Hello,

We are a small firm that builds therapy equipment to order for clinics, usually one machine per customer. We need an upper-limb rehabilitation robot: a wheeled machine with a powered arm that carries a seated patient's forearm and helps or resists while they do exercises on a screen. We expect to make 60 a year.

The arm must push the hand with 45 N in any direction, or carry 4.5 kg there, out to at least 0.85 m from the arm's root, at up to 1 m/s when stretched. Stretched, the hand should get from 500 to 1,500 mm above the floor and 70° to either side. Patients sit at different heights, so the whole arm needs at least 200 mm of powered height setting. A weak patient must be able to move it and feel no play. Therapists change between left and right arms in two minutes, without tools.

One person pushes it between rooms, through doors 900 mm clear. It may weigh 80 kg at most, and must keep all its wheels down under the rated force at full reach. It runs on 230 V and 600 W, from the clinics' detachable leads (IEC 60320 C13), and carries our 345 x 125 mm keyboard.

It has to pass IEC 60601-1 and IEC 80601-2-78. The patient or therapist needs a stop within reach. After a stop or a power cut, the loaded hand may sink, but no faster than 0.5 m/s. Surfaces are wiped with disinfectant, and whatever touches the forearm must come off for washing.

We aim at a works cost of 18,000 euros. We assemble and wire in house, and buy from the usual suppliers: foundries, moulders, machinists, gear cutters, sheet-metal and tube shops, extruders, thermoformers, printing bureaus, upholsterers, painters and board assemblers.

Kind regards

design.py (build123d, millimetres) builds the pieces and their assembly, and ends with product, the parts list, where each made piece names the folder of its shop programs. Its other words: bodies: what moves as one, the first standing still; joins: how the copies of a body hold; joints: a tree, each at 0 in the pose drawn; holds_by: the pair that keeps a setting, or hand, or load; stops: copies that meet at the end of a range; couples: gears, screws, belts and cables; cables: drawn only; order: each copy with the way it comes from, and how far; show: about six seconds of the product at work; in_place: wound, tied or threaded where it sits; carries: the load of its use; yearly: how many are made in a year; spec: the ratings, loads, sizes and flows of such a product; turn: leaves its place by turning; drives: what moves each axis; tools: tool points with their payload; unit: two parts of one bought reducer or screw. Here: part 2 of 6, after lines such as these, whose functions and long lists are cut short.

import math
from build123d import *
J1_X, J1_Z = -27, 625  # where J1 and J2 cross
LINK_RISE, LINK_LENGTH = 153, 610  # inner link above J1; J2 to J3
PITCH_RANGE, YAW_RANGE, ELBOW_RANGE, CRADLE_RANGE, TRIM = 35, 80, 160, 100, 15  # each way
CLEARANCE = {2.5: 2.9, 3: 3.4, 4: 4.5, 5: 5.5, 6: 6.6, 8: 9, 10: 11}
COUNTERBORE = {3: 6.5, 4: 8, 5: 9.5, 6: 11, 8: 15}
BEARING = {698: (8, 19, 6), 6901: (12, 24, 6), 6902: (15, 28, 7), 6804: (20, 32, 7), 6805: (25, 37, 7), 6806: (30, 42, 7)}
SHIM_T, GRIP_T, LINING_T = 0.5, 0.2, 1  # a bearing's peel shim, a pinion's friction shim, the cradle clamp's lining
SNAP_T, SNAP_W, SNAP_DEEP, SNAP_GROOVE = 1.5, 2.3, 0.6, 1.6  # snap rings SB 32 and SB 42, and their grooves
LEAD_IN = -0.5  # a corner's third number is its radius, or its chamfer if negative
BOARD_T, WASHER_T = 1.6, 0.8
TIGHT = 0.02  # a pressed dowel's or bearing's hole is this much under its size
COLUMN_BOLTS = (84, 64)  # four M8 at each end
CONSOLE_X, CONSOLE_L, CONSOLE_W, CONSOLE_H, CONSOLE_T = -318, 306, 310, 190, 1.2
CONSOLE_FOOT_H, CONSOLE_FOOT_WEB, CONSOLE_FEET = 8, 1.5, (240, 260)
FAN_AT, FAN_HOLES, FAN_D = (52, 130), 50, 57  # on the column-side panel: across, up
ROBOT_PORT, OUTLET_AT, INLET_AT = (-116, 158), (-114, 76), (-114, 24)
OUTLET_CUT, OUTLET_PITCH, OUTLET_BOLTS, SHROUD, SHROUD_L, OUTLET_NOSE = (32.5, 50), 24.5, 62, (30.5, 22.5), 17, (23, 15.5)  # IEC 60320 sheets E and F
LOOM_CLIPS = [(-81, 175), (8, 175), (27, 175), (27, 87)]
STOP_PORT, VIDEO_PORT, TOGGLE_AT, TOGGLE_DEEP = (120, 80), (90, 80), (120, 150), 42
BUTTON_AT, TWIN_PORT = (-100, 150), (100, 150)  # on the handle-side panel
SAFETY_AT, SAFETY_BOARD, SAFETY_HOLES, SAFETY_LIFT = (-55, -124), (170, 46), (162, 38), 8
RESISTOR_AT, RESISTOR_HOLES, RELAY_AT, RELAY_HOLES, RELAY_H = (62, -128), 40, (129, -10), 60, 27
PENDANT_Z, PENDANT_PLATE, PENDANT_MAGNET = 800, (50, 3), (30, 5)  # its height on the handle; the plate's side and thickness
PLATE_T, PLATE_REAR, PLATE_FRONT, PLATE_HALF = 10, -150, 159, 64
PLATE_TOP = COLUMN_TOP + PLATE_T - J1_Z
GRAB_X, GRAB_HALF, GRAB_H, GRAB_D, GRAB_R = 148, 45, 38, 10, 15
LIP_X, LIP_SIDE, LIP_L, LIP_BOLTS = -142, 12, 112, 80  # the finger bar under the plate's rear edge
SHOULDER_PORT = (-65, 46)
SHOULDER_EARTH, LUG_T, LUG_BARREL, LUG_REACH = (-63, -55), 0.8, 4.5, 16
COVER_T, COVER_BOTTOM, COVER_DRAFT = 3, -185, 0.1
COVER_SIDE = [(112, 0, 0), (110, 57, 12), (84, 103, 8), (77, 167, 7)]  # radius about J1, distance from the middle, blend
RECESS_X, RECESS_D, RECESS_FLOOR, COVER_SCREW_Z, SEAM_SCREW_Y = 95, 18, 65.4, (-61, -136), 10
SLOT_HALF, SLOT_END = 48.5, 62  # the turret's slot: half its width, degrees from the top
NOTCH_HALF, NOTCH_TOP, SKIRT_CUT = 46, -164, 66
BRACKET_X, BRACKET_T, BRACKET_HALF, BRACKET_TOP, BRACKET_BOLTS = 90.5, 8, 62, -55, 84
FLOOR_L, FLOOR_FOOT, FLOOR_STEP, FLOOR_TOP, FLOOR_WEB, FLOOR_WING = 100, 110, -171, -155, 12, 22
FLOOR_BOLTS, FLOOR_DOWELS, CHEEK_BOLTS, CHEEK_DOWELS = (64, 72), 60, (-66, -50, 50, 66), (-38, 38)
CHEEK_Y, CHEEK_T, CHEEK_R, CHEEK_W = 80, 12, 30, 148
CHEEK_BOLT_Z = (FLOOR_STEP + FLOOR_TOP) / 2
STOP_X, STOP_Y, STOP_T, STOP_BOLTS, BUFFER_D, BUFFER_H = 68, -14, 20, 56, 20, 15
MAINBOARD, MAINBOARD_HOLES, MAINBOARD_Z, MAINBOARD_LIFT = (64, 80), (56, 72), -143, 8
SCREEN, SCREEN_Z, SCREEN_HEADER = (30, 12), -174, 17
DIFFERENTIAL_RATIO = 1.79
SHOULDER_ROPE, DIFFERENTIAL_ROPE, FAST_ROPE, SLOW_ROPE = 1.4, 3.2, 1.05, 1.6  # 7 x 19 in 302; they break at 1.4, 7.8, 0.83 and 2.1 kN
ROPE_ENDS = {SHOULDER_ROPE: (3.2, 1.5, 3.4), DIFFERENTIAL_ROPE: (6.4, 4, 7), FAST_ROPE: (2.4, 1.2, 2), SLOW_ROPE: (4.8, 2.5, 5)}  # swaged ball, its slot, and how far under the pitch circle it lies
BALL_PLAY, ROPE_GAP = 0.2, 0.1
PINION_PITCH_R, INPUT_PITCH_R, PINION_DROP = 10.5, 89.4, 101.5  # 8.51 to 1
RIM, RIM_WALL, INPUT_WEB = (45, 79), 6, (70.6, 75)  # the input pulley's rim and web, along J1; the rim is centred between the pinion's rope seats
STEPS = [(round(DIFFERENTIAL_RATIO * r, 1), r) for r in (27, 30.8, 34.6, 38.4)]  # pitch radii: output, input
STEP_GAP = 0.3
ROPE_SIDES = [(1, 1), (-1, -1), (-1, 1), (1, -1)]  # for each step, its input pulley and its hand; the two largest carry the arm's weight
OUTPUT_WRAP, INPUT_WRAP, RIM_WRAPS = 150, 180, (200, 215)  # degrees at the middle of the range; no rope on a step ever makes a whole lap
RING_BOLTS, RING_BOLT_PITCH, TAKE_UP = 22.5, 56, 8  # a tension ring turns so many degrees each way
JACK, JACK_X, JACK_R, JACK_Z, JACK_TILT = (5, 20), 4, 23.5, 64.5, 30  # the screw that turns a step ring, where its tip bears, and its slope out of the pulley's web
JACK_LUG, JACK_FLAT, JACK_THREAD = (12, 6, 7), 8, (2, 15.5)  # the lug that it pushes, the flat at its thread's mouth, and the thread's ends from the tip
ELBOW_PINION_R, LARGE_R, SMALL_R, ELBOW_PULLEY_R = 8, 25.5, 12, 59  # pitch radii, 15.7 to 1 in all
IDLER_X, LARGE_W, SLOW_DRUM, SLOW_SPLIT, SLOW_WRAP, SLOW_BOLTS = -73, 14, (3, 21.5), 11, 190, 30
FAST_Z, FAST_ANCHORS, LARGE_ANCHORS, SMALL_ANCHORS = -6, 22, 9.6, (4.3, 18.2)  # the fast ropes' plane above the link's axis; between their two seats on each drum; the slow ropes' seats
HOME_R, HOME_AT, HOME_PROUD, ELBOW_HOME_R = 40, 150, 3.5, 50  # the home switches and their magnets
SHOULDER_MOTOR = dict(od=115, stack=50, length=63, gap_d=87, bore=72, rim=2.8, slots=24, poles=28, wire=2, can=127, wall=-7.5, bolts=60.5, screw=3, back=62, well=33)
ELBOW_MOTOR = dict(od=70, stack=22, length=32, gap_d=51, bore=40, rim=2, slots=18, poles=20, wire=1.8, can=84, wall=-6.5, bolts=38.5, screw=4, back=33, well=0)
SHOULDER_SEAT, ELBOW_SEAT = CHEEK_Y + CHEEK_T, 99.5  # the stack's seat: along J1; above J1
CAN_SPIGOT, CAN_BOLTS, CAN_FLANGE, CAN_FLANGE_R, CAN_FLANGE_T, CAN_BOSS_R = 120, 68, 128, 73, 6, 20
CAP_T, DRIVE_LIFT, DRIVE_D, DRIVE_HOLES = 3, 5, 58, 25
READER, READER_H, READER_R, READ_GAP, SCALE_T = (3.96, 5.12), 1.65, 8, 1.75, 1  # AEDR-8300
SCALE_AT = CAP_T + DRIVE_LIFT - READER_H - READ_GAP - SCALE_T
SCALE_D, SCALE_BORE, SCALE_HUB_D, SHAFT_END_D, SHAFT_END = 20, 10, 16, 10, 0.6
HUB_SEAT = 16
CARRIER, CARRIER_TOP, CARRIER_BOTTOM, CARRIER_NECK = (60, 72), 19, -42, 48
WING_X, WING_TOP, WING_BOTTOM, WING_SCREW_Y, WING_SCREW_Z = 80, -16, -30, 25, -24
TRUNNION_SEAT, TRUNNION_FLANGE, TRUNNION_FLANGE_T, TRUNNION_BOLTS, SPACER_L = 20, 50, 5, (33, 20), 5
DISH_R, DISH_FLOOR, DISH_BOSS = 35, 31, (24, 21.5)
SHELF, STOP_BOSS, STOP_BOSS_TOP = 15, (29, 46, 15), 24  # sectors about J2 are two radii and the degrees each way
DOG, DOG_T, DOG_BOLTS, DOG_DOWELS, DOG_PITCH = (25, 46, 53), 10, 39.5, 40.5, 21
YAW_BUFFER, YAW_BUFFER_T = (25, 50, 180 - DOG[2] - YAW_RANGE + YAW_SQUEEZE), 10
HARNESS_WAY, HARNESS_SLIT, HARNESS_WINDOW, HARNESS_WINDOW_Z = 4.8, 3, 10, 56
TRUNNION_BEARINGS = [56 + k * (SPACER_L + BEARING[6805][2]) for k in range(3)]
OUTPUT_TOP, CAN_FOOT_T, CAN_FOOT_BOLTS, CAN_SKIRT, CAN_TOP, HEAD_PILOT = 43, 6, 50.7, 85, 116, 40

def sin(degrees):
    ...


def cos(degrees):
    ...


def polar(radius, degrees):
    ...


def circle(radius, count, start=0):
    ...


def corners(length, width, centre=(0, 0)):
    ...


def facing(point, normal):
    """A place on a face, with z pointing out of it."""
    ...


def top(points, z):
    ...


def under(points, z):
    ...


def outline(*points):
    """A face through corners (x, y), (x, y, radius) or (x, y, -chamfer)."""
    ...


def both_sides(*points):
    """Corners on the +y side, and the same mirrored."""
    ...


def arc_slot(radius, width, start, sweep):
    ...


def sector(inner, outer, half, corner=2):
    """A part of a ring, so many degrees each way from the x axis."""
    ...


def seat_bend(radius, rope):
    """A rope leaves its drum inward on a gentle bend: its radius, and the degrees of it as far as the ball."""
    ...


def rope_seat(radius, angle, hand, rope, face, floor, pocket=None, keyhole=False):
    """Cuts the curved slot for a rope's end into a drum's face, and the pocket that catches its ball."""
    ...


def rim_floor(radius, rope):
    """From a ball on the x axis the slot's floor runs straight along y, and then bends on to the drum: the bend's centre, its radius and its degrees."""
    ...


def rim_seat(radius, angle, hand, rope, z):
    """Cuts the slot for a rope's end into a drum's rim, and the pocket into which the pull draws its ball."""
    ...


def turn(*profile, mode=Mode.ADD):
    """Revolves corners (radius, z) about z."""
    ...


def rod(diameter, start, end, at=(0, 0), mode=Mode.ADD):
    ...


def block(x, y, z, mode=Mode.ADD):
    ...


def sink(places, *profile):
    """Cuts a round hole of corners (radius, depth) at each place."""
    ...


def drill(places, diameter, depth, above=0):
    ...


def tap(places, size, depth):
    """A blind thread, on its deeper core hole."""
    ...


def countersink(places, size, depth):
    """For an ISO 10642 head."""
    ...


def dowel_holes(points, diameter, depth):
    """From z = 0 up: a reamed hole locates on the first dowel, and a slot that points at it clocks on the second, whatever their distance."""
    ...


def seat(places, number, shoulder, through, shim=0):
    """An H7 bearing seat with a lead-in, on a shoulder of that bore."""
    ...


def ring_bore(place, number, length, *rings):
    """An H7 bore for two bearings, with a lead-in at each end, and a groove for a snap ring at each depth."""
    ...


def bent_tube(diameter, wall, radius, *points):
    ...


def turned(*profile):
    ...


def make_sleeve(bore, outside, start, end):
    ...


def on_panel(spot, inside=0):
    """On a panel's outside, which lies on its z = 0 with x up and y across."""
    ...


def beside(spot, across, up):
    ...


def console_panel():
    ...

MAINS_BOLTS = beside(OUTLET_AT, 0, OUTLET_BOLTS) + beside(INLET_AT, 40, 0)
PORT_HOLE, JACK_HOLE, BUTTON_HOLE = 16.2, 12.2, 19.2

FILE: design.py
def make_socket_panel():
    with BuildPart() as panel:
        console_panel()
        with BuildSketch():
            with Locations(INLET_AT[::-1]):
                RectangleRounded(20, 28, 2)  # IEC 60320 C14
            with Locations(OUTLET_AT[::-1]):
                RectangleRounded(*OUTLET_CUT[::-1], 2)  # two IEC 60320 sheet F
        extrude(amount=CONSOLE_T, mode=Mode.SUBTRACT)
        drill([on_panel(FAN_AT)], FAN_D, CONSOLE_T)
        drill([on_panel(spot) for spot in corners(FAN_HOLES, FAN_HOLES, FAN_AT)], CLEARANCE[4], CONSOLE_T)
        drill([on_panel(spot) for spot in MAINS_BOLTS + LOOM_CLIPS], CLEARANCE[3], CONSOLE_T)
        drill([on_panel(ROBOT_PORT)], PORT_HOLE, CONSOLE_T)
        drill([on_panel(spot) for spot in (STOP_PORT, VIDEO_PORT, TOGGLE_AT)], JACK_HOLE, CONSOLE_T)
    return panel.part


def make_button_panel():
    with BuildPart() as panel:
        console_panel()
        drill([on_panel(BUTTON_AT)], BUTTON_HOLE, CONSOLE_T)
        drill([on_panel(TWIN_PORT)], PORT_HOLE, CONSOLE_T)
    return panel.part


def make_console_foot():
    return turned((2.2, 0), (10, 0), (9, -CONSOLE_FOOT_H, 1), (4, -CONSOLE_FOOT_H), (4, -CONSOLE_FOOT_WEB), (2.2, -CONSOLE_FOOT_WEB))


def make_cased_unit(length, width, height, holes, terminals):
    """A supply or computer in its vented case, with its terminals on a step at +x."""
    with BuildPart() as unit:
        block((-length / 2, length / 2), (-width / 2, width / 2), (0, height))
        block((length / 2 - 16, length / 2), (-width / 2, width / 2), (14, height), Mode.SUBTRACT)
        with Locations((length / 2 - 8, 0, 14)):
            with GridLocations(1, 9.5, 1, terminals):
                Cylinder(3, 4)
        with Locations((-8, 0, height)):
            with GridLocations(10, 1, int(length / 14), 1):
                Box(3, 0.7 * width, 2, mode=Mode.SUBTRACT)
        drill(under(corners(*holes), 0), 4, 7)
    return unit.part


def make_resistor():
    with BuildPart() as resistor:
        block((-25, 25), (-8, 8), (0, 2))
        block((-15, 15), (-8, 8), (2, 16))
        drill(top(beside((0, 0), RESISTOR_HOLES, 0), 2), CLEARANCE[3], 2)
    return resistor.part


def make_relay():
    with BuildPart() as relay:
        block((-8, 8), (-34, 34), (0, 2))
        block((-17, 17), (-25, 25), (0, RELAY_H))
        drill(top(beside((0, 0), 0, RELAY_HOLES), 2), CLEARANCE[3], 2)
    return relay.part


def make_loom_clip():
    with BuildPart() as clip:
        block((-4, 4), (-4, 12), (0, 1.5))
        block((-4, 4), (5, 12), (0, 6))
        block((-2.5, 2.5), (5, 12), (1.5, 4.5), Mode.SUBTRACT)
        drill(top([(0, 0)], 1.5), CLEARANCE[3], 1.5)
    return clip.part


def make_fan_frame():
    with BuildPart() as fan:
        with BuildSketch():
            RectangleRounded(60, 60, 4)
            Circle(FAN_D / 2, mode=Mode.SUBTRACT)
        extrude(amount=-15)
        rod(26, -2, 0)
        rod(3, -10, -2)
        with Locations((0, 0, -1)):
            with PolarLocations(21, 3):
                Box(18, 3, 2)
        drill(top(corners(FAN_HOLES, FAN_HOLES), 0), 4.3, 15)
    return fan.part


def make_fan_rotor():
    with BuildPart() as rotor:
        turn((1.55, -2.5), (14, -2.5), (14, -14, 2), (0, -14), (0, -10.1), (1.55, -10.1))
        with Locations(*[Rot(0, 0, k * 360 / 7) * Pos(20, 0, -8) * Rot(35, 0, 0) for k in range(7)]):
            Box(14, 13, 1)
    return rotor.part


def make_fan_guard():
    with BuildPart() as guard:
        with BuildSketch():
            for radius in (28, 21, 14, 7):
                Circle(radius + 0.8)
                Circle(radius - 0.8, mode=Mode.SUBTRACT)
            with PolarLocations(20, 4, 45):
                Rectangle(27, 1.6)
            with Locations(*corners(FAN_HOLES, FAN_HOLES)):
                Circle(4)
                Circle(2.2, mode=Mode.SUBTRACT)
        extrude(amount=1.6)
    return guard.part


def make_mains_inlet():
    with BuildPart() as inlet:
        extrude(outline((25, 0, 4), (14, 13, 3), (-14, 13, 3), (-25, 0, 4), (-14, -13, 3), (14, -13, 3)), 3)
        block((-13.5, 13.5), (-9.5, 9.5), (-22, 0))
        extrude(Pos(0, 0, 3) * outline((12, -8), (12, 8, -4), (-12, 8, -4), (-12, -8)), -17, mode=Mode.SUBTRACT)
        with Locations((-7, -2, -8), (7, -2, -8), (0, 2, -8)):
            Box(2, 4, 12)
        drill(top(beside((0, 0), 40, 0), 3), CLEARANCE[3], 3)
    return inlet.part


def coupler(size, play=0):
    """The keyed outline of an IEC 60320 coupler, so much larger all round."""
    x, y, key = size[0] / 2 + play, size[1] / 2 + play, size[1] / 4 + 0.6 * play
    return outline((x, -y, 1), (x, y, -key), (-x, y, -key), (-x, -y, 1))


MAINS_POLES = [(-7, -2), (7, -2), (0, 2)]


def make_mains_outlet():
    with BuildPart() as outlet:
        extrude(outline((0, 37, 5), (-19, 27, 4), (-19, -27, 4), (0, -37, 5), (19, -27, 4), (19, 27, 4)), 3)
        with BuildSketch():
            RectangleRounded(OUTLET_CUT[0] - 0.2, OUTLET_CUT[1] - 0.2, 2)
        extrude(amount=-22)
        with BuildSketch(Plane.XY.offset(3)):
            with GridLocations(1, OUTLET_PITCH, 1, 2):
                add(coupler(SHROUD, 0.2))  # the plug's shroud sinks in here
                add(coupler(OUTLET_NOSE), mode=Mode.SUBTRACT)
                with Locations(*MAINS_POLES):
                    Rectangle(2, 4)
        extrude(amount=-SHROUD_L - 0.5, mode=Mode.SUBTRACT)
        drill(top(beside((0, 0), 0, OUTLET_BOLTS), 3), CLEARANCE[3], 3)
    return outlet.part


def make_mains_plug():
    with BuildPart() as plug:
        with BuildSketch():
            RectangleRounded(*SHROUD, 1)
        with BuildSketch(Plane.XY.offset(26)):
            RectangleRounded(20, 16, 5)
        loft()
        turn((0, 26), (7, 26), (4.5, 48), (0, 48))
        with BuildSketch():
            add(coupler(SHROUD))
            add(coupler(OUTLET_NOSE, 0.5), mode=Mode.SUBTRACT)
        extrude(amount=-SHROUD_L)
        with Locations(*[(x, y, -7.5) for x, y in MAINS_POLES]):
            Box(2.02, 4.02, 15)
    return plug.part


def make_panel_socket(size):
    """Its flange lies on the panel at z = 0, and its nut runs on behind."""
    r = size / 2
    return turned((0, -16), (r, -16), (r, 0), (r + 2, 0), (r + 2, 2), (r, 2), (r, 9), (r - 2, 9), (r - 2, 2), (0, 2))


def make_cable_plug(size):
    r = size / 2
    with BuildPart() as plug:
        turn((0, 2), (r - 2, 2), (r - 2, 9), (r, 9), (r, 2.5), (r + 2, 2.5, LEAD_IN), (r + 2, 16, LEAD_IN), (r + 0.5, 16), (r + 0.5, 38), (r + 1.5, 38), (r + 1.5, 48, -1), (r - 2, 48), (r - 3, 55), (0, 55))
        for z in (5, 8.5, 12, 40.5, 43.5):
            add(make_sleeve(size + 2, size + 5, z, z + 1.2), mode=Mode.SUBTRACT)  # ribs on the lock ring and the gland
    return plug.part


def make_power_button():
    return turned((0, -28), (9.5, -28), (9.5, 0), (11, 0), (11, 2, -1), (8, 2), (8, 1), (7.5, 1), (7.5, 2), (0, 2))


def make_toggle_switch():
    with BuildPart() as switch:
        block((-15, 15), (-16, 16), (-TOGGLE_DEEP, -CONSOLE_T))
        turn((0, -CONSOLE_T), (6, -CONSOLE_T), (6, 9, LEAD_IN), (2, 9), (3, 24, 2), (0, 24))
    return switch.part


def make_pendant_plate():
    """Is welded to the handle; the pendant's magnet holds on it."""
    with BuildPart() as plate:
        with BuildSketch():
            RectangleRounded(PENDANT_PLATE[0], PENDANT_PLATE[0], 8)
        extrude(amount=-PENDANT_PLATE[1])
    return plate.part


def make_stop_pendant():
    with BuildPart() as pendant:
        with BuildSketch():
            RectangleRounded(68, 68, 8)
        extrude(amount=50)
        rod(22, 50, 58)
        drill(under([(0, 0)], 0), PENDANT_MAGNET[0] + 0.2, PENDANT_MAGNET[1])
    return pendant.part


def make_stop_button():
    return turned((0, 62), (11.1, 62), (11.1, 54), (14, 54), (14, 62), (20, 64), (20, 74, 6), (0, 75))


# ---------------------------------------------------------------- shoulder frame
TOP_BOLTS = corners(*COLUMN_BOLTS, (-J1_X, 0))
GRAB_FEET = [(GRAB_X, -GRAB_HALF), (GRAB_X, GRAB_HALF)]
LIP_SCREWS = beside((LIP_X, 0), 0, LIP_BOLTS)
BRACKET_FEET = corners(2 * BRACKET_X + BRACKET_T, BRACKET_BOLTS)
FLOOR_PINS = beside((0, 0), 0, FLOOR_DOWELS)
STOP_FEET = beside((0, STOP_Y), STOP_BOLTS, 0)
FLOOR_POCKET = PLATE_TOP + FLOOR_WEB


def make_shoulder_plate():
    with BuildPart() as plate:
        extrude(outline(*both_sides((PLATE_FRONT, PLATE_HALF, 14), (PLATE_REAR, PLATE_HALF, 14))), PLATE_T)
        countersink(top(TOP_BOLTS, PLATE_T), 8, PLATE_T)
        countersink(under(GRAB_FEET, 0) + top(LIP_SCREWS, PLATE_T), 5, PLATE_T)
        countersink(under(BRACKET_FEET, 0), 4, PLATE_T)
        drill(top(corners(*FLOOR_BOLTS) + [SHOULDER_EARTH], PLATE_T), 6, PLATE_T)  # M6
        drill(top(FLOOR_PINS, PLATE_T), 5 - TIGHT, PLATE_T)  # dowels
        drill(top([SHOULDER_PORT], PLATE_T), PORT_HOLE, PLATE_T)
    return plate.part


def make_finger_bar():
    with BuildPart() as bar:
        block((-LIP_SIDE / 2, LIP_SIDE / 2), (-LIP_L / 2, LIP_L / 2), (-LIP_SIDE, 0))
        drill(top(beside((0, 0), 0, LIP_BOLTS), 0), 5, LIP_SIDE)  # M5
    return bar.part


def make_earth_lug():
    with BuildPart() as lug:
        rod(12, 0, LUG_T)
        block((-LUG_BARREL / 3, LUG_BARREL / 3), (0, LUG_REACH), (0, LUG_T))
        with Locations(facing((0, LUG_REACH, LUG_BARREL / 2 + 0.2), (0, -1, 0))):
            Cylinder(LUG_BARREL / 2, LUG_REACH / 2, align=(Align.CENTER, Align.CENTER, Align.MIN))  # crimped on the wire
        drill(top([(0, 0)], LUG_T), 6.4, LUG_T)
    return lug.part


GRAB_PATH = [(0, -GRAB_HALF, 0), (0, -GRAB_HALF, GRAB_H), (0, GRAB_HALF, GRAB_H), (0, GRAB_HALF, 0)]


def make_grab_handle():
    with BuildPart() as handle:
        add(bent_tube(GRAB_D, 0, GRAB_R, *GRAB_PATH))
        tap(under(beside((0, 0), 0, 2 * GRAB_HALF), 0), 5, 12)
    return handle.part


def floor_ends(xs):
    return [facing((x, side * CHEEK_Y, CHEEK_BOLT_Z - PLATE_TOP), (0, side, 0)) for side in (1, -1) for x in xs]


def make_frame_floor():
    with BuildPart() as floor:
        block((-FLOOR_L / 2, FLOOR_L / 2), (-FLOOR_FOOT / 2, FLOOR_FOOT / 2), (0, FLOOR_STEP - PLATE_TOP))
        end = [(FLOOR_L / 2, CHEEK_Y - FLOOR_WING, 9), (CHEEK_W / 2, CHEEK_Y - FLOOR_WING), (CHEEK_W / 2, CHEEK_Y)]
        extrude(Pos(0, 0, FLOOR_STEP - PLATE_TOP) * outline(*both_sides(*end, *[(-x, *rest) for x, *rest in reversed(end)])), FLOOR_TOP - FLOOR_STEP)
        with BuildSketch(Plane.XY.offset(FLOOR_WEB)):
            RectangleRounded(FLOOR_L - 14, FLOOR_FOOT - 14, 9)
        extrude(amount=FLOOR_TOP - PLATE_TOP, mode=Mode.SUBTRACT)
        drill(top(corners(*FLOOR_BOLTS), FLOOR_WEB), CLEARANCE[6], FLOOR_WEB)
        countersink(under(STOP_FEET, 0), 6, FLOOR_WEB)
        dowel_holes(FLOOR_PINS, 5, FLOOR_WEB)
        tap(floor_ends(CHEEK_BOLTS), 6, 15)
        drill(floor_ends(CHEEK_DOWELS), 5 - TIGHT, 12)
    return floor.part


CAN_SCREWS = [(x, PINION_DROP + y) for x, y in circle(CAN_BOLTS, 4, 45)]
CHEEK_PINS = [(x, -CHEEK_BOLT_Z) for x in CHEEK_DOWELS]


def make_cheek():
    """J1 is its z axis, y points down, and its inner face lies on z = 0."""
    with BuildPart() as cheek:
        with BuildSketch():
            add(outline((-CHEEK_W / 2, -FLOOR_STEP, 3), (-CHEEK_W / 2, 70, 60), (-CHEEK_R + 3, -CHEEK_R, 22), (CHEEK_R - 3, -CHEEK_R, 22), (CHEEK_W / 2, 70, 60), (CHEEK_W / 2, -FLOOR_STEP, 3)))
        extrude(amount=CHEEK_T)
        seat(under([(0, 0)], 0), 6805, 32, CHEEK_T, SHIM_T)
        sink(top([(0, PINION_DROP)], CHEEK_T), (CAN_SPIGOT / 2 - LEAD_IN, 0), (CAN_SPIGOT / 2, -LEAD_IN), (CAN_SPIGOT / 2, CHEEK_T), (0, CHEEK_T))
        drill(under(CAN_SCREWS, 0), 4, CHEEK_T)  # M4
        drill(under(RING_SCREWS, 0), 4.1, CHEEK_T)  # with the arm level and straight ahead, a key reaches each of the step ring's screws
        drill(under([polar(HOME_R, HOME_AT)], 0), 4.1, CHEEK_T)  # home switch
        drill(under([(x, -CHEEK_BOLT_Z) for x in CHEEK_BOLTS], 0), CLEARANCE[6], CHEEK_T)
        dowel_holes(CHEEK_PINS, 5, CHEEK_T)
    return cheek.part


STOP_TILT = PITCH_RANGE - 1  # the carrier's wings meet the buffers squarely, and squeeze them over the last degree
BUFFER_SEATS = [Rot(0, 0, -side * STOP_TILT) * facing((side * STOP_X, WING_BOTTOM - BUFFER_H, STOP_T / 2), (0, 1, 0)) for side in (1, -1)]


def make_stop_block():
    """x runs along the cart and y up from J1."""
    inner, outer = (tuple((Rot(0, 0, -STOP_TILT) * Pos(STOP_X + k * (BUFFER_D / 2 + 2), WING_BOTTOM - BUFFER_H)).position)[:2] for k in (-1, 1))
    half = [(outer[0], FLOOR_POCKET), outer, inner]
    with BuildPart() as stop:
        with BuildSketch():
            add(outline(*half, *[(-x, y) for x, y in reversed(half)]))
            with Locations((0, FLOOR_POCKET + 48)):
                RectangleRounded(56, 64, 9, mode=Mode.SUBTRACT)
        extrude(amount=STOP_T)
        tap(BUFFER_SEATS, 6, 12)
        tap([facing((x, FLOOR_POCKET, STOP_T / 2), (0, -1, 0)) for x, _ in STOP_FEET], 6, 10)
    return stop.part


def make_buffer():
    return turned((0, -10), (3, -10, -0.6), (3, 0), (BUFFER_D / 2, 0), (BUFFER_D / 2, BUFFER_H, 2), (0, BUFFER_H))


MAINBOARD_SCREWS = corners(*MAINBOARD_HOLES, (0, MAINBOARD_Z))


def cover_bracket():
    """x runs across the shoulder and y up from J1; the inner face lies on z = 0."""
    extrude(outline((-BRACKET_HALF, PLATE_TOP), (BRACKET_HALF, PLATE_TOP), (BRACKET_HALF, BRACKET_TOP, 1), (-BRACKET_HALF, BRACKET_TOP, 1)), BRACKET_T)
    extrude(outline((-44, -100, 8), (44, -100, 8), (44, -72, 8), (-44, -72, 8)), BRACKET_T, mode=Mode.SUBTRACT)
    tap([facing((side * BRACKET_HALF, z, RECESS_X - BRACKET_X), (side, 0, 0)) for side in (-1, 1) for z in COVER_SCREW_Z], 4, 9)
    tap([facing((side * BRACKET_BOLTS / 2, PLATE_TOP, BRACKET_T / 2), (0, -1, 0)) for side in (-1, 1)], 4, 11)
    drill(top([(SEAM_SCREW_Y, z) for z in COVER_SCREW_Z], BRACKET_T), 4, BRACKET_T)  # M4


def make_front_bracket():
    with BuildPart() as bracket:
        cover_bracket()
    return bracket.part


def make_rear_bracket():
    with BuildPart() as bracket:
        cover_bracket()
        with BuildSketch():
            with Locations((0, SCREEN_Z)):
                RectangleRounded(SCREEN[0], SCREEN[1], 3.5)
        extrude(amount=BRACKET_T, mode=Mode.SUBTRACT)
        drill(top(MAINBOARD_SCREWS, BRACKET_T), 3, BRACKET_T)  # M3
    return bracket.part


def cover_side(inset):
    """Half the cover's plan, that far inside its skin."""
    points = [(r, y) for r, y, _ in COVER_SIDE] + [(0, COVER_SIDE[-1][1])]
    normals = [Vector(a[1] - b[1], b[0] - a[0]).normalized() for a, b in zip(points, points[1:])]
    side = [(points[0][0] + inset / normals[0].X, 0)]
    for (r, y, blend), before, after in zip(COVER_SIDE[1:], normals, normals[1:]):
        moved = Vector(r, y) + (before + after) * (inset / (1 + before.dot(after)))
        side.append((moved.X, moved.Y, blend - math.copysign(inset, before.cross(after).Z)))
    return side


def cover_body(inset):
    """The shoulder cover as a solid, that far inside its skin: an arch about J1 on straight legs, with a recess for each screw."""
    side, end = cover_side(inset), COVER_SIDE[-1][1] - inset
    with BuildPart() as body:
        revolve(outline((0, 0), *side, (0, end)), Axis((0, 0, 0), (0, -1, 0)), 180)
        extrude(outline(*side, *[(-p[0], *p[1:]) for p in reversed(side)]), COVER_BOTTOM - 5)
        bottom = Plane((0, 0, COVER_BOTTOM), z_dir=(0, -COVER_DRAFT, 1)).offset(inset)
        split(bisect_by=bottom)
        fillet([edge for edge in body.faces().sort_by(Axis.Z)[0].edges() if edge.center().Y > 1], 7 - inset)
        flank = [(0, RECESS_D / 2 - 1 + inset, 2.5 + inset), (60, RECESS_D / 2 + 2 + inset)]
        with BuildPart(mode=Mode.PRIVATE) as recess:
            revolve(Plane.YZ * outline((0, 0), *flank, (60, 0)), Axis((0, 0, 0), (0, -1, 0)), 180)
            extrude(Plane.YZ * outline(*both_sides(*flank)), 25, dir=(1, 0, 0))
        add([Pos(side * RECESS_X, BRACKET_HALF if inset else RECESS_FLOOR, z) * Rot(0, 90 - 90 * side, 0) * recess.part for side in (1, -1) for z in COVER_SCREW_Z], mode=Mode.SUBTRACT)
        if not inset:
            fillet(body.edges(Select.NEW), COVER_T + 0.5)
    return body.part


SLOT_ARC = math.radians(SLOT_END) * (COVER_SIDE[0][0] - COVER_T / 2) - SLOT_HALF  # the slot's straight, each way from the top


def slot_edge(radius, count=16):
    """The slot's round end, as (x, y, z) at that radius from J1."""
    middle = COVER_SIDE[0][0] - COVER_T / 2
    angles = [(math.degrees((SLOT_ARC + SLOT_HALF * sin(a)) / middle), SLOT_HALF * cos(a)) for a in (k * 95 / count for k in range(count + 1))]
    return [(radius * sin(angle), y, radius * cos(angle)) for angle, y in angles]


SEAM_SCREWS = [facing((COVER_SIDE[0][0] - 0.2, SEAM_SCREW_Y, z), (1, 0, 0)) for z in COVER_SCREW_Z]
RECESS_SCREWS = [facing((x, RECESS_FLOOR, z), (0, 1, 0)) for x in (-RECESS_X, RECESS_X) for z in COVER_SCREW_Z]


def make_shoulder_cover():
    with BuildPart() as cover:
        add(cover_body(0))
        add(cover_body(COVER_T), mode=Mode.SUBTRACT)
        block((-120, 120), (-1, 0.3), (-190, 120), Mode.SUBTRACT)  # the seam
        for side in (1, -1):
            ends = []
            for radius in (100, 118):
                edge = [Vector(side * x, y, z) for x, y, z in slot_edge(radius)]
                crown, foot = Vector(0, SLOT_HALF, radius), Vector(0, edge[-1].Y, radius)
                arc = lambda a, b: Edge.make_three_point_arc(a, Vector(a.X + b.X, 0, a.Z + b.Z).normalized() * radius + Vector(0, a.Y, 0), b)
                ends.append(Wire([arc(crown, edge[0]), Edge.make_spline(edge), arc(edge[-1], foot), Edge.make_line(foot, crown)]))
            skin = [Face.make_surface_from_curves(a, b) for a, b in zip(*(wire.edges() for wire in ends))]
            caps = [Face.make_surface(wire) for wire in ends]
            add(Solid(Shell(skin + caps)), mode=Mode.SUBTRACT)
        block((-120, 120), (-1, NOTCH_HALF), (-190, NOTCH_TOP), Mode.SUBTRACT)  # the finger scoop is trimmed out
        block((-BRACKET_X - BRACKET_T - 1, BRACKET_X + BRACKET_T + 1), (-1, SKIRT_CUT), (-190, -170), Mode.SUBTRACT)
        drill(RECESS_SCREWS, CLEARANCE[4], RECESS_FLOOR - BRACKET_HALF)
        drill(SEAM_SCREWS, CLEARANCE[4], COVER_T + 1, above=1)
    return cover.part


def make_mainboard():
    with BuildPart() as board:
        with BuildSketch():
            RectangleRounded(*MAINBOARD, 3)
        extrude(amount=BOARD_T)
        drill(top(corners(*MAINBOARD_HOLES), BOARD_T), 3.2, BOARD_T)
    return board.part


def make_safety_board():
    with BuildPart() as board:
        with BuildSketch():
            RectangleRounded(*SAFETY_BOARD, 3)
        extrude(amount=BOARD_T)
        drill(top(corners(*SAFETY_HOLES), BOARD_T), 3.2, BOARD_T)
    return board.part


def make_screen():
    with BuildPart() as screen:
        block((-19, 19), (-6, 6), (-MAINBOARD_LIFT + 1, -MAINBOARD_LIFT + 4))
        block((SCREEN_HEADER - 1.25, SCREEN_HEADER + 1.25), (-5, 5), (-MAINBOARD_LIFT + 4, 0))  # its header
    return screen.part


# ---------------------------------------------------------------- motors: z runs from the stack's seat toward the drive module
def make_stator_stack(od, stack, gap_d, slots, **_):
    with BuildPart() as piece:
        with Locations((0, 0, stack / 2)):
            Cylinder(od / 2, stack)
            Cylinder(gap_d / 2, stack, mode=Mode.SUBTRACT)
            with PolarLocations(gap_d / 2, slots):
                Box(2.4, 1.2, stack, mode=Mode.SUBTRACT)  # slot mouths between the teeth
    return piece.part


def make_stator_windings(od, stack, length, gap_d, rim, slots, **_):
    tall, outer, inner = (length - stack) / 2, od / 2 - rim, gap_d / 2 + 1.3
    with BuildPart() as piece:
        for z in (-tall / 2, stack + tall / 2):
            with Locations((0, 0, z)):
                Cylinder(outer, tall)
                Cylinder(inner, tall, mode=Mode.SUBTRACT)
        ends = piece.edges().filter_by(GeomType.CIRCLE).group_by(Axis.Z)
        chamfer(ends[0] + ends[-1], tall * 0.3)
        for z in (-tall, stack + tall):
            with Locations((0, 0, z)):
                with PolarLocations((outer + inner) / 2, slots):
                    Box(outer - inner + 2, 0.5 + od / 150, tall * 1.5, mode=Mode.SUBTRACT)  # between the coils
    return piece.part


def make_magnet_rotor(stack, gap_d, bore, poles, **_):
    outer = gap_d / 2 - 0.6
    with BuildPart() as piece:
        with Locations((0, 0, stack / 2)):
            Cylinder(outer, stack + 4)
            Cylinder(bore / 2, stack + 4, mode=Mode.SUBTRACT)
            with PolarLocations(outer, poles):
                Box((outer - bore / 2) * 1.1, 0.5, stack + 4, mode=Mode.SUBTRACT)  # between the magnets
    return piece.part


def lead_radius(od, gap_d, rim, **_):
    return (od / 2 - rim + gap_d / 2 + 1.3) / 2


def lead_angles(slots):
    return [180 + (k + 0.5) * 360 / slots for k in (-1, 0, 1)]


def make_stator_leads(od, stack, length, gap_d, rim, slots, poles, wire, back, **_):
    end, mid = (length + stack) / 2, lead_radius(od, gap_d, rim)
    with BuildPart() as piece:
        for angle in lead_angles(slots):
            rod(wire, end, back + 1, polar(mid, angle))
        with BuildPart():
            with Locations((0, 0, end + 0.6)):
                Cylinder(mid + 2, 1.2)
                Cylinder(gap_d / 2 + 0.4, 1.2, mode=Mode.SUBTRACT)
                Box(od, od, 9, align=(Align.MAX, Align.CENTER, Align.CENTER), mode=Mode.SUBTRACT)
            with Locations(*[Rot(0, 0, k * 240 / poles) * Pos(gap_d / 2 + 0.65, 0, stack + 0.2) for k in (-1, 0, 1)]):
                Box(1, 2.8, end + 0.8 - stack, align=(Align.CENTER, Align.CENTER, Align.MIN))  # Hall sensors
            with Locations(*[(mid, k * 1.4, end + 1.25) for k in range(-2, 3)]):
                Box(1.2, 1.2, 2.5)
    return piece.part

def cap_bolts(motor):
    return circle(motor["bolts"], 4, 45)


def cap_profile(motor):
    """From the can's back face. A well sinks the drive module into the rotor; the tail bearing floats 0.5 off its seat's floor."""
    (_, outside, width), well, r = BEARING[6901], motor["well"], DRIVE_D / 2 + 1
    inside, skin = ([(r, CAP_T - well), (r, CAP_T, LEAD_IN)], [(r + 2, -2), (r + 2, -2 - well, LEAD_IN)]) if well else ([], [])
    return [(9, CAP_T - well), *inside, (motor["can"] / 2, CAP_T, LEAD_IN), (motor["can"] / 2, 0), (motor["od"] / 2, 0), (motor["od"] / 2, -2, LEAD_IN), *skin,
            (15, -2 - well), (15, -2 - well - width, LEAD_IN), (outside / 2, -2 - well - width, LEAD_IN), (outside / 2, -1.5 - well), (9, -1.5 - well)]


DRIVE_SCREWS = circle(DRIVE_HOLES, 3, 10)
HARNESS_HOLE, HALL_ANGLE = (0, ELBOW_MOTOR["bolts"]), -12


def lead_holes(motor):
    return [polar(lead_radius(**motor), angle) for angle in (HALL_ANGLE, *lead_angles(motor["slots"]))]


def make_lead_bush():
    return turned((1.35, -CAP_T - 2), (2.28, -CAP_T - 2, -0.3), (2.28, 0), (3.2, 0), (3.2, 0.8, -0.3), (1.35, 0.8))


def make_motor_cap(motor):
    with BuildPart() as cap:
        turn(*cap_profile(motor))
        drill(top(cap_bolts(motor), CAP_T), CLEARANCE[motor["screw"]], CAP_T)
        drill(top(DRIVE_SCREWS, CAP_T - motor["well"]), 3, CAP_T + 2)  # M3
        drill(top(lead_holes(motor), CAP_T), 4.5, CAP_T + 2)
        if motor is ELBOW_MOTOR:
            with BuildSketch():
                SlotCenterPoint((0, motor["can"] / 2), HARNESS_HOLE, HARNESS_WAY)  # the harness is laid in from the side
            extrude(amount=CAP_T, mode=Mode.SUBTRACT)
    return cap.part


def make_shoulder_motor_cap():
    return make_motor_cap(SHOULDER_MOTOR)


def make_elbow_motor_cap():
    return make_motor_cap(ELBOW_MOTOR)


def hub_profile(motor):
    r, end = motor["bore"] / 2 - 0.015, motor["stack"] + 2
    return [(HUB_SEAT / 2, -2, LEAD_IN), (r - 3, -2), (r - 3, -4), (r + 2, -4), (r + 2, -2), (r, -2), (r, end, LEAD_IN), (r - 3, end), (r - 3, 12), (HUB_SEAT / 2, 12)]


def make_shoulder_rotor_hub():
    return turned(*hub_profile(SHOULDER_MOTOR))


def make_elbow_rotor_hub():
    return turned(*hub_profile(ELBOW_MOTOR))


def shaft_tail(motor):
    """From the rotor hub's shoulder, past the rear bearing, to the pilot for the scale's hub."""
    back, bore, width = motor["back"] - motor["well"], BEARING[6901][0], BEARING[6901][2]
    return [(HUB_SEAT / 2 + 0.015, -2), (HUB_SEAT / 2 + 0.015, 12, LEAD_IN), (7.25, 12), (7.25, back - 2 - width), (bore / 2, back - 2 - width), (bore / 2, back - 2, LEAD_IN),
            (SHAFT_END_D / 2 - 0.005, back - 2), (SHAFT_END_D / 2 - 0.005, back + SHAFT_END, -0.3), (0, back + SHAFT_END)]


# The pinions are split: the outer half is twisted to tension the ropes, and the end screw clamps it on a friction shim.
# Each rope ends in a swaged ball, in a seat that bears its whole pull; at the ends of the travel a turn or more still lies on the drum.
SHOULDER_BEARING_Z, ELBOW_BEARING_Z = -10, ELBOW_SEAT - 113
SHOULDER_SPLIT, ELBOW_SPLIT = 55.5 - SHOULDER_SEAT, ELBOW_SEAT - LINK_RISE - FAST_Z
HALF_PINION, HALF_FLATS_L, SHOULDER_FLATS, ELBOW_FLATS = 17, 3.5, 17, 13
SHOULDER_DRUM_R, ELBOW_DRUM_R = PINION_PITCH_R - SHOULDER_ROPE / 2, ELBOW_PINION_R - FAST_ROPE / 2
STUB_R = 4.5
SHOULDER_SEATS, SHOULDER_HALF_SEATS = ([(PINION_PITCH_R, angle, hand, SHOULDER_ROPE, z) for angle in (0, 180)] for hand, z in ((-1, SHOULDER_BEARING_Z - 2.4), (1, -FAST_ANCHORS / 2)))
ELBOW_SEATS, ELBOW_HALF_SEATS = ([(ELBOW_PINION_R, 0, hand, FAST_ROPE, z)] for hand, z in ((-1, ELBOW_SPLIT + FAST_ANCHORS / 2), (1, -FAST_ANCHORS / 2)))


def shaft_nose(split, drum, bearing, bearing_z, collar):
    bore, _, width = BEARING[bearing]
    return [(0, split - 8), (STUB_R - 0.015, split - 8, LEAD_IN), (STUB_R - 0.015, split), (drum, split), (drum, bearing_z - 0.5), (bore / 2, bearing_z), (bore / 2, bearing_z + width), (collar, bearing_z + width), (collar, -2)]


SHOULDER_SHAFT = shaft_nose(SHOULDER_SPLIT, SHOULDER_DRUM_R, 6804, SHOULDER_BEARING_Z, 11.7) + shaft_tail(SHOULDER_MOTOR)
ELBOW_SHAFT = shaft_nose(ELBOW_SPLIT, ELBOW_DRUM_R, 6902, ELBOW_BEARING_Z, 9.4) + shaft_tail(ELBOW_MOTOR)


def pinion_shaft(shape, seats):
    with BuildPart() as shaft:
        turn(*shape)
        tap(under([(0, 0)], shape[0][1]), 5, 13)
        tap(top([(0, 0)], shape[-1][1]), 3, 8)
        for seat_ in seats:
            rim_seat(*seat_)
    return shaft.part


def make_shoulder_pinion():
    return pinion_shaft(SHOULDER_SHAFT, SHOULDER_SEATS)


def make_elbow_pinion():
    return pinion_shaft(ELBOW_SHAFT, ELBOW_SEATS)


def half_profile(drum):
    return [(CLEARANCE[5] / 2, -HALF_PINION), (drum, -HALF_PINION, LEAD_IN), (drum, -GRIP_T), (STUB_R, -GRIP_T, -0.3), (STUB_R, -8.5), (CLEARANCE[5] / 2, -8.5)]


def pinion_half(drum, flats, seats):
    with BuildPart() as half:
        turn(*half_profile(drum))
        for side in (-1, 1):
            block((-drum, drum), (side * flats / 2, side * drum), (-HALF_PINION, HALF_FLATS_L - HALF_PINION), Mode.SUBTRACT)  # for a spanner
        for seat_ in seats:
            rim_seat(*seat_)
    return half.part


def make_friction_shim(drum):
    return make_sleeve(2 * STUB_R + 0.1, math.floor(2 * drum), -GRIP_T, 0)


def make_shoulder_pinion_half():
    return pinion_half(SHOULDER_DRUM_R, SHOULDER_FLATS, SHOULDER_HALF_SEATS)


def make_elbow_pinion_half():
    return pinion_half(ELBOW_DRUM_R, ELBOW_FLATS, ELBOW_HALF_SEATS)


def can_bore(motor, floor, bearing, bearing_z, front):
    """From the back face to the front: stator seat, room for the windings, bearing seat."""
    r, outside = motor["od"] / 2, BEARING[bearing][1]
    return [(r + 0.025, motor["back"], LEAD_IN), (r + 0.025, 0), (r - 1, 0), (r - 1, floor), ((outside - TIGHT) / 2, floor, LEAD_IN), ((outside - TIGHT) / 2, bearing_z), (outside / 2 - 2.5, bearing_z), (outside / 2 - 2.5, front)]


CAN_BOSS_TOP = SHOULDER_BEARING_Z + BEARING[6804][2]
MOTOR_CAN = [*can_bore(SHOULDER_MOTOR, CAN_BOSS_TOP, 6804, SHOULDER_BEARING_Z, -CHEEK_T), (CAN_SPIGOT / 2 - 0.1, -CHEEK_T, LEAD_IN), (CAN_SPIGOT / 2 - 0.1, 0), (CAN_FLANGE_R, 0), (CAN_FLANGE_R, CAN_FLANGE_T),
             (SHOULDER_MOTOR["can"] / 2, CAN_FLANGE_T), (SHOULDER_MOTOR["can"] / 2, SHOULDER_MOTOR["back"], LEAD_IN)]


def make_motor_can():
    """Its nose stands in the cheek, which takes its heat; the flange is screwed on from outside."""
    with BuildPart() as can:
        turn(*MOTOR_CAN)
        add(make_sleeve(2 * CAN_BOSS_R, SHOULDER_MOTOR["od"] - 2, SHOULDER_MOTOR["wall"], CAN_BOSS_TOP), mode=Mode.SUBTRACT)  # room for the windings
        with BuildSketch():
            Circle(CAN_FLANGE_R + 1)
            Rectangle(CAN_FLANGE, CAN_FLANGE, mode=Mode.SUBTRACT)
        extrude(amount=CAN_FLANGE_T, mode=Mode.SUBTRACT)
        drill(top(circle(CAN_BOLTS, 4, 45), CAN_FLANGE_T), CLEARANCE[4], CAN_FLANGE_T)
        tap(top(cap_bolts(SHOULDER_MOTOR), SHOULDER_MOTOR["back"]), SHOULDER_MOTOR["screw"], 7)
    return can.part


SCALE_TOP = SCALE_AT + SCALE_T
SCALE_SCREW_SEAT = SCALE_TOP - 1.8
SCALE_HUB = [(CLEARANCE[3] / 2, SHAFT_END), (SHAFT_END_D / 2, SHAFT_END), (SHAFT_END_D / 2, -1.8), (SCALE_HUB_D / 2, -1.8, -0.3), (SCALE_HUB_D / 2, SCALE_AT),
             (SCALE_BORE / 2 - 0.015, SCALE_AT), (SCALE_BORE / 2 - 0.015, SCALE_TOP), (COUNTERBORE[3] / 2, SCALE_TOP), (COUNTERBORE[3] / 2, SCALE_SCREW_SEAT), (CLEARANCE[3] / 2, SCALE_SCREW_SEAT)]


def make_scale_hub():
    """Centres the scale on the shaft within 0.02, and comes off with it by one screw, so that the motor's cap can."""
    return turned(*SCALE_HUB)


def make_scale():
    return make_sleeve(SCALE_BORE, SCALE_D, 0, SCALE_T)


def make_reader():
    """Its long side lies along the scale's bars, with the emitter toward the shaft."""
    with BuildPart() as reader:
        with Locations((0, READER_R, -READER_H / 2)):
            Box(*READER, READER_H)
    return reader.part


def make_drive_board():
    with BuildPart() as board:
        rod(DRIVE_D, 0, BOARD_T)
        drill(top(DRIVE_SCREWS, BOARD_T), 3.2, BOARD_T)
    return board.part


def wound_rope(diameter, small, large, distance, turns, crossed=True, laps=0, abreast=1, most=math.inf):
    """Laps round the large drum at the origin, spread over so much at most, and turns round the small one at +y."""
    lean = math.degrees(math.acos((large + small if crossed else large - small) / distance))
    large_sweep, small_sweep = 360 * (laps + 1) - 2 * lean, 360 * turns + (360 - 2 * lean if crossed else 2 * lean)
    lead, way = abreast * diameter + ROPE_GAP, -1 if crossed else 1
    width = small_sweep / 360 * lead
    start, spread = 270 - lean if crossed else 90 - lean, large_sweep / 360 * lead if laps else min(width, most)

    def wrap(centre, radius, start, sweep, z, rise):
        count = 24 * math.ceil(abs(sweep) / 360)
        points = [Vector(*polar(radius, start + sweep * k / count), z + rise * k / count) + centre for k in range(count + 1)]
        return [Edge.make_spline(points[k:k + 25]) for k in range(0, count, 24)]

    strands = []
    for out, up in circle(diameter / 2, 6):
        wide = wrap(Vector(), large + out, 90 + lean, large_sweep, spread / 2 + up, -spread)
        tight = wrap(Vector(0, distance), small + way * out, start, way * small_sweep, up - width / 2, width)
        strands.append([*wide, Edge.make_line(wide[-1] @ 1, tight[0] @ 0), *tight, Edge.make_line(tight[-1] @ 1, wide[0] @ 0)])
    with BuildPart() as rope:
        with Locations(*[(0, 0, (k - (abreast - 1) / 2) * lead / abreast) for k in range(abreast)]):
            add(Solid(Shell([Face.make_surface_from_curves(a, b) for one, other in zip(strands, strands[1:] + strands[:1]) for a, b in zip(one, other)])))
    return rope.part


# Full pitch with full yaw turns a shoulder pinion 8.43 times. Its four ropes then sweep a band of 30.2 on the rim's flat of 33, and 1.08 dead turns stay at each end.
# Their lengths set this: with the arm level and straight ahead, the short rope of each pair lies 5.3 turns on the pinion and ends in the rim's farther seat, the long one 5.8 and in the nearer.
SHOULDER_LEAD = 2 * SHOULDER_ROPE + ROPE_GAP
PINION_TURNS = 2 * (PITCH_RANGE + DIFFERENTIAL_RATIO * YAW_RANGE) / 360 * INPUT_PITCH_R / PINION_PITCH_R
ROPE_BAND = (PINION_TURNS + 1.5) * SHOULDER_LEAD  # between the centres of the outermost ropes
DEAD_TURNS = (SHOULDER_SEATS[0][-1] - SHOULDER_SPLIT - SHOULDER_HALF_SEATS[0][-1] - ROPE_BAND) / SHOULDER_LEAD / 2


def shoulder_rope_length(turns, wrap):
    """From ball to ball, with so many turns on the pinion, and its seat in the rim so many degrees on."""
    lean = math.degrees(math.acos((INPUT_PITCH_R + PINION_PITCH_R) / PINION_DROP))
    (_, straight), _, sweep = rim_floor(PINION_PITCH_R, SHOULDER_ROPE)
    (small_bend, _), (large_bend, large_sweep) = (seat_bend(radius, SHOULDER_ROPE) for radius in (PINION_PITCH_R, INPUT_PITCH_R))
    run = math.radians(360 * turns * PINION_PITCH_R + (wrap - lean) * INPUT_PITCH_R) + PINION_DROP * sin(lean)
    return run * math.hypot(1, SHOULDER_LEAD / (2 * math.pi * PINION_PITCH_R)) + straight + math.radians(small_bend * sweep + large_bend * large_sweep)


SHORT_ROPE, LONG_ROPE = (shoulder_rope_length(DEAD_TURNS + (PINION_TURNS + k) / 2, wrap) for k, wrap in enumerate(reversed(RIM_WRAPS)))


def make_shoulder_rope():
    """Two ropes run abreast in each direction, and either holds the arm alone."""
    return wound_rope(SHOULDER_ROPE, PINION_PITCH_R, INPUT_PITCH_R, PINION_DROP, 10, abreast=2, most=ROPE_BAND - SHOULDER_LEAD / 2)


def make_fast_rope():
    return wound_rope(FAST_ROPE, ELBOW_PINION_R, LARGE_R, LINK_LENGTH + IDLER_X, 17, crossed=False, laps=6)


def make_slow_rope():
    return wound_rope(SLOW_ROPE, SMALL_R, ELBOW_PULLEY_R, -IDLER_X, 6)


# ---------------------------------------------------------------- differential
# Each of the four ropes has a swaged ball at both ends. It is laid sideways into a curved slot in the face of its step, and the ball is set in its pocket with retaining compound.
# An input pulley has one rope on its body and one on its step ring: a set screw in the pulley pushes the ring's lug to tension both, and holds the setting; four screws then clamp the ring.
# The set screw slopes out of the pulley's open outer face, and the lug's ends stand square to it. The four screws are left snug while it turns, and bear its lift on the ring.
# With the covers off and the arm lowered on to its buffer, a key reaches it from above the cheek.
ROPE_R, BALL_DEEP = DIFFERENTIAL_ROPE / 2, ROPE_ENDS[DIFFERENTIAL_ROPE][0] + 2 * BALL_PLAY
INPUT_R, INPUT_BORE = INPUT_PITCH_R - SHOULDER_ROPE / 2, BEARING[6805][1] / 2
INPUT_FACES, OUTPUT_FACES = ([step[k] - ROPE_R + STEP_GAP for step in STEPS] for k in (0, 1))  # where each step begins
INPUT_DRUMS, OUTPUT_DRUMS = ([step[k] - ROPE_R for step in STEPS] for k in (1, 0))
INPUT_SEATS = [(r, hand * INPUT_WRAP - 90, hand, DIFFERENTIAL_ROPE) for (_, r), (_, hand) in zip(STEPS, ROPE_SIDES)]
INPUT_SEAT_CUTS = [(INPUT_FACES[0], INPUT_FACES[0] + BALL_DEEP), (INPUT_FACES[2], INPUT_FACES[2] - BALL_DEEP), (INPUT_FACES[2], INPUT_FACES[2] + BALL_DEEP), (INPUT_WEB[1], INPUT_FACES[3])]  # face, floor
OUTPUT_SEATS = [(r, side * 90 + hand * OUTPUT_WRAP, hand, DIFFERENTIAL_ROPE) for (r, _), (side, hand) in zip(STEPS, ROPE_SIDES)]
RIM_SEATS = [((INPUT_PITCH_R, 90 + hand * wrap, hand, SHOULDER_ROPE), face, face + hand * 3.6) for face, hand in zip(RIM, (1, -1)) for wrap in RIM_WRAPS]
RING_BOLT_ANGLES = [k * RING_BOLT_PITCH - 90 for k in (-2, -1, 1, 2)]
JACK_SWING, LUG_TOP, LUG_RADII = TAKE_UP + 13, INPUT_FACES[2] + JACK_LUG[2], (JACK_R - JACK_LUG[1] / 2, JACK_R + JACK_LUG[1] / 2)
JACKS_AT = [Pos(-hand * JACK_X, -JACK_R, JACK_Z) * Rot(0, hand * (JACK_TILT - 90), 0) for _, hand in ROPE_SIDES[:2]]  # the lug's two ends; each pulley has its screw at one
LUG_SLOPE = (JACK_LUG[0] / 2 - JACK_X) / sin(JACK_TILT)  # from the screw's tip down to the lug's foot
RING_SCREWS = [polar(RING_BOLTS, angle) for angle in RING_BOLT_ANGLES]
INPUT_PULLEY = [(INPUT_BORE, INPUT_FACES[2], LEAD_IN), (INPUT_R - RIM_WALL, INPUT_FACES[2]), (INPUT_R - RIM_WALL, RIM[0]), (INPUT_R, RIM[0], LEAD_IN), (INPUT_R, RIM[1], LEAD_IN), (INPUT_R - RIM_WALL, RIM[1]),
                (INPUT_R - RIM_WALL, INPUT_WEB[1]), (INPUT_BORE, INPUT_WEB[1], LEAD_IN), (INPUT_BORE, TRUNNION_BEARINGS[1]), (16.5, TRUNNION_BEARINGS[1]),
                (16.5, TRUNNION_BEARINGS[1] - SPACER_L), (INPUT_BORE, TRUNNION_BEARINGS[1] - SPACER_L)]
STEP_RING = [(15, INPUT_FACES[0]), (INPUT_DRUMS[0], INPUT_FACES[0]), (INPUT_DRUMS[0], INPUT_FACES[1]), (INPUT_DRUMS[1], INPUT_FACES[1]), (INPUT_DRUMS[1], INPUT_FACES[2]),
             (LUG_RADII[1], INPUT_FACES[2]), (LUG_RADII[1], LUG_TOP), (LUG_RADII[0], LUG_TOP), (LUG_RADII[0], INPUT_FACES[2]),
             (INPUT_BORE, INPUT_FACES[2], LEAD_IN), (INPUT_BORE, TRUNNION_BEARINGS[0] - 0.2), (15, TRUNNION_BEARINGS[0] - 0.2)]


def make_input_pulley():
    with BuildPart() as pulley:
        turn(*INPUT_PULLEY)
        turn((INPUT_DRUMS[2], INPUT_FACES[2]), (INPUT_DRUMS[2], INPUT_FACES[3]), (INPUT_DRUMS[3], INPUT_FACES[3]), (INPUT_DRUMS[3], INPUT_WEB[0]),
             (INPUT_R - RIM_WALL, INPUT_WEB[0]), (INPUT_R - RIM_WALL, INPUT_FACES[2]), mode=Mode.SUBTRACT)
        drill(top(circle(61, 6), INPUT_WEB[1]), 38, INPUT_WEB[1] - INPUT_WEB[0])
        for angle in RING_BOLT_ANGLES:
            extrude(Pos(0, 0, INPUT_FACES[2]) * arc_slot(RING_BOLTS, CLEARANCE[4], angle - TAKE_UP, 2 * TAKE_UP), INPUT_WEB[1] - INPUT_FACES[2], mode=Mode.SUBTRACT)
        extrude(Pos(0, 0, INPUT_FACES[2]) * arc_slot(JACK_R, JACK_LUG[1] + 1, -90 - JACK_SWING, 2 * JACK_SWING), JACK_LUG[2] + 0.5, mode=Mode.SUBTRACT)
        mouths = [place * Pos(0, 0, JACK_THREAD[1]) for place in JACKS_AT]
        drill(mouths, JACK_FLAT, 0, above=2 * JACK_FLAT)
        drill(mouths, JACK[0], JACK_THREAD[1] - JACK_THREAD[0])  # M5
        for k in (2, 3):
            rope_seat(*INPUT_SEATS[k], *INPUT_SEAT_CUTS[k], keyhole=k == 3)
        for seat_, face, floor in RIM_SEATS:
            rope_seat(*seat_, face, floor)
        drill(top([polar(HOME_R, HOME_AT)], INPUT_WEB[1]), 4.1, 2)  # home magnet
    return pulley.part


def make_step_ring():
    """It centres on the input pulley's inner bearing."""
    with BuildPart() as ring:
        turn(*STEP_RING)
        with BuildSketch(Plane.XY.offset(INPUT_FACES[2])):
            Circle(INPUT_DRUMS[1])
            Rectangle(JACK_LUG[0], INPUT_DRUMS[1], align=(Align.CENTER, Align.MAX), mode=Mode.SUBTRACT)  # the lug is what is left of a collar
        extrude(amount=JACK_LUG[2], mode=Mode.SUBTRACT)
        with Locations(*JACKS_AT):
            Box(2 * LUG_SLOPE, JACK_LUG[0], JACK_LUG[2], align=(Align.CENTER, Align.CENTER, Align.MIN), mode=Mode.SUBTRACT)  # its sloping ends
        for k in (0, 1):
            rope_seat(*INPUT_SEATS[k], *INPUT_SEAT_CUTS[k])
        tap(top(RING_SCREWS, INPUT_FACES[2]), 4, 7.5)
    return ring.part


def make_rope_ball():
    with BuildPart() as ball:
        Sphere(ROPE_ENDS[DIFFERENTIAL_ROPE][0] / 2)
    return ball.part


FLANGE_FACE, TRUNNION_END = CARRIER[1] / 2 + TRUNNION_FLANGE_T, TRUNNION_BEARINGS[2] + BEARING[6805][2] + 1
TRUNNION = [(6, 22), (TRUNNION_SEAT / 2 - 0.015, 22, LEAD_IN), (TRUNNION_SEAT / 2 - 0.015, CARRIER[1] / 2), (TRUNNION_FLANGE / 2, CARRIER[1] / 2), (TRUNNION_FLANGE / 2, FLANGE_FACE, LEAD_IN), (14.25, FLANGE_FACE),
            (14.25, TRUNNION_BEARINGS[0]), (BEARING[6805][0] / 2, TRUNNION_BEARINGS[0]), (BEARING[6805][0] / 2, TRUNNION_END, LEAD_IN), (6, TRUNNION_END)]
TRUNNION_SCREWS = corners(*TRUNNION_BOLTS)
SPACER = [(12.6, 0, -0.3), (14.25, 0), (14.25, SPACER_L), (12.6, SPACER_L, -0.3)]


def make_trunnion():
    with BuildPart() as trunnion:
        turn(*TRUNNION)
        for side in (-1, 1):
            block((-TRUNNION_FLANGE, TRUNNION_FLANGE), (side * SHELF, side * TRUNNION_FLANGE), (CARRIER[1] / 2, FLANGE_FACE), Mode.SUBTRACT)  # the stop dog passes over the flat
        drill(top(TRUNNION_SCREWS, FLANGE_FACE), CLEARANCE[5], TRUNNION_FLANGE_T)
    return trunnion.part


def make_spacer():
    return turned(*SPACER)


WING_SCREWS = [facing((WING_X, y, WING_SCREW_Z), (1, 0, 0)) for y in (-WING_SCREW_Y, WING_SCREW_Y)]


CARRIER_RINGS = (CARRIER_TOP - BEARING[6806][2] - SNAP_T, CARRIER_BOTTOM + BEARING[6806][2])  # their undersides
CARRIER_GROOVES = (CARRIER_RINGS[0], CARRIER_RINGS[1] + SNAP_T - SNAP_GROOVE)


def make_carrier():
    length, width = CARRIER
    with BuildPart() as carrier:
        block((-length / 2, length / 2), (-width / 2, width / 2), (CARRIER_BOTTOM, SHELF))
        block((0, YAW_BUFFER[1]), (-width / 2, width / 2), (WING_TOP, SHELF))  # the yaw buffer lies here, round its boss
        extrude(Pos(0, 0, SHELF) * sector(*STOP_BOSS), STOP_BOSS_TOP - SHELF)
        rod(CARRIER_NECK, SHELF, CARRIER_TOP)
        block((-WING_X, WING_X), (-width / 2, width / 2), (WING_BOTTOM, WING_TOP))  # the wings meet the buffers and carry the shields
        ring_bore(*under([(0, 0)], CARRIER_BOTTOM), 6806, CARRIER_TOP - CARRIER_BOTTOM, *[z - CARRIER_BOTTOM for z in reversed(CARRIER_GROOVES)])
        sink([facing((0, side * width / 2, 0), (0, side, 0)) for side in (-1, 1)], (TRUNNION_SEAT / 2 - LEAD_IN, 0), (TRUNNION_SEAT / 2, -LEAD_IN), (TRUNNION_SEAT / 2, width / 2), (0, width / 2))
        tap([facing((x, side * width / 2, z), (0, side, 0)) for side in (-1, 1) for x, z in TRUNNION_SCREWS], 5, 13)
        tap([Rot(0, 0, angle) * place for angle in (0, 180) for place in WING_SCREWS], 4, 10)
    return carrier.part


def make_yaw_buffer():
    with BuildPart() as buffer:
        with BuildSketch():
            add(sector(*YAW_BUFFER))
            add(sector(*STOP_BOSS), mode=Mode.SUBTRACT)
        extrude(amount=YAW_BUFFER_T)
    return buffer.part


DOG_SCREWS, DOG_PINS = ([polar(radius, 180 + k * DOG_PITCH) for k in steps] for radius, steps in ((DOG_BOLTS, (-2, 0, 2)), (DOG_DOWELS, (-1, 1))))


def make_stop_dog():
    """Hangs under the output pulley, and meets the yaw buffer with either end."""
    with BuildPart() as dog:
        extrude(Rot(0, 0, 180) * sector(*DOG), DOG_T)
        countersink(under(DOG_SCREWS, 0), 5, DOG_T)
        dowel_holes(DOG_PINS, 6, DOG_T)
    return dog.part


SPINDLE_END, SPINDLE_R, OUTPUT_RIM = CARRIER_BOTTOM - 9, BEARING[6806][0] / 2, OUTPUT_TOP + 2
OUTPUT_PULLEY = [(9, SPINDLE_END, -1), (SPINDLE_R - 1, SPINDLE_END), (SPINDLE_R, SPINDLE_END + 1), (SPINDLE_R, CARRIER_BOTTOM - 1.5), (SPINDLE_R - 1.1, CARRIER_BOTTOM - 1.5), (SPINDLE_R - 1.1, CARRIER_BOTTOM + 1),
                 (SPINDLE_R, CARRIER_BOTTOM + 1), (SPINDLE_R, CARRIER_TOP), (16.7, CARRIER_TOP), (16.7, DISH_BOSS[1]), DISH_BOSS, (DISH_BOSS[0], OUTPUT_FACES[0]),
                 *[(r, z) for r, *ends in zip(OUTPUT_DRUMS, OUTPUT_FACES, OUTPUT_FACES[1:] + [OUTPUT_TOP]) for z in ends],
                 (CAN_SKIRT / 2 - 0.015, OUTPUT_TOP), (CAN_SKIRT / 2 - 0.015, OUTPUT_RIM, LEAD_IN), (DISH_R, OUTPUT_RIM), (DISH_R, DISH_FLOOR), (9, DISH_FLOOR, -2)]
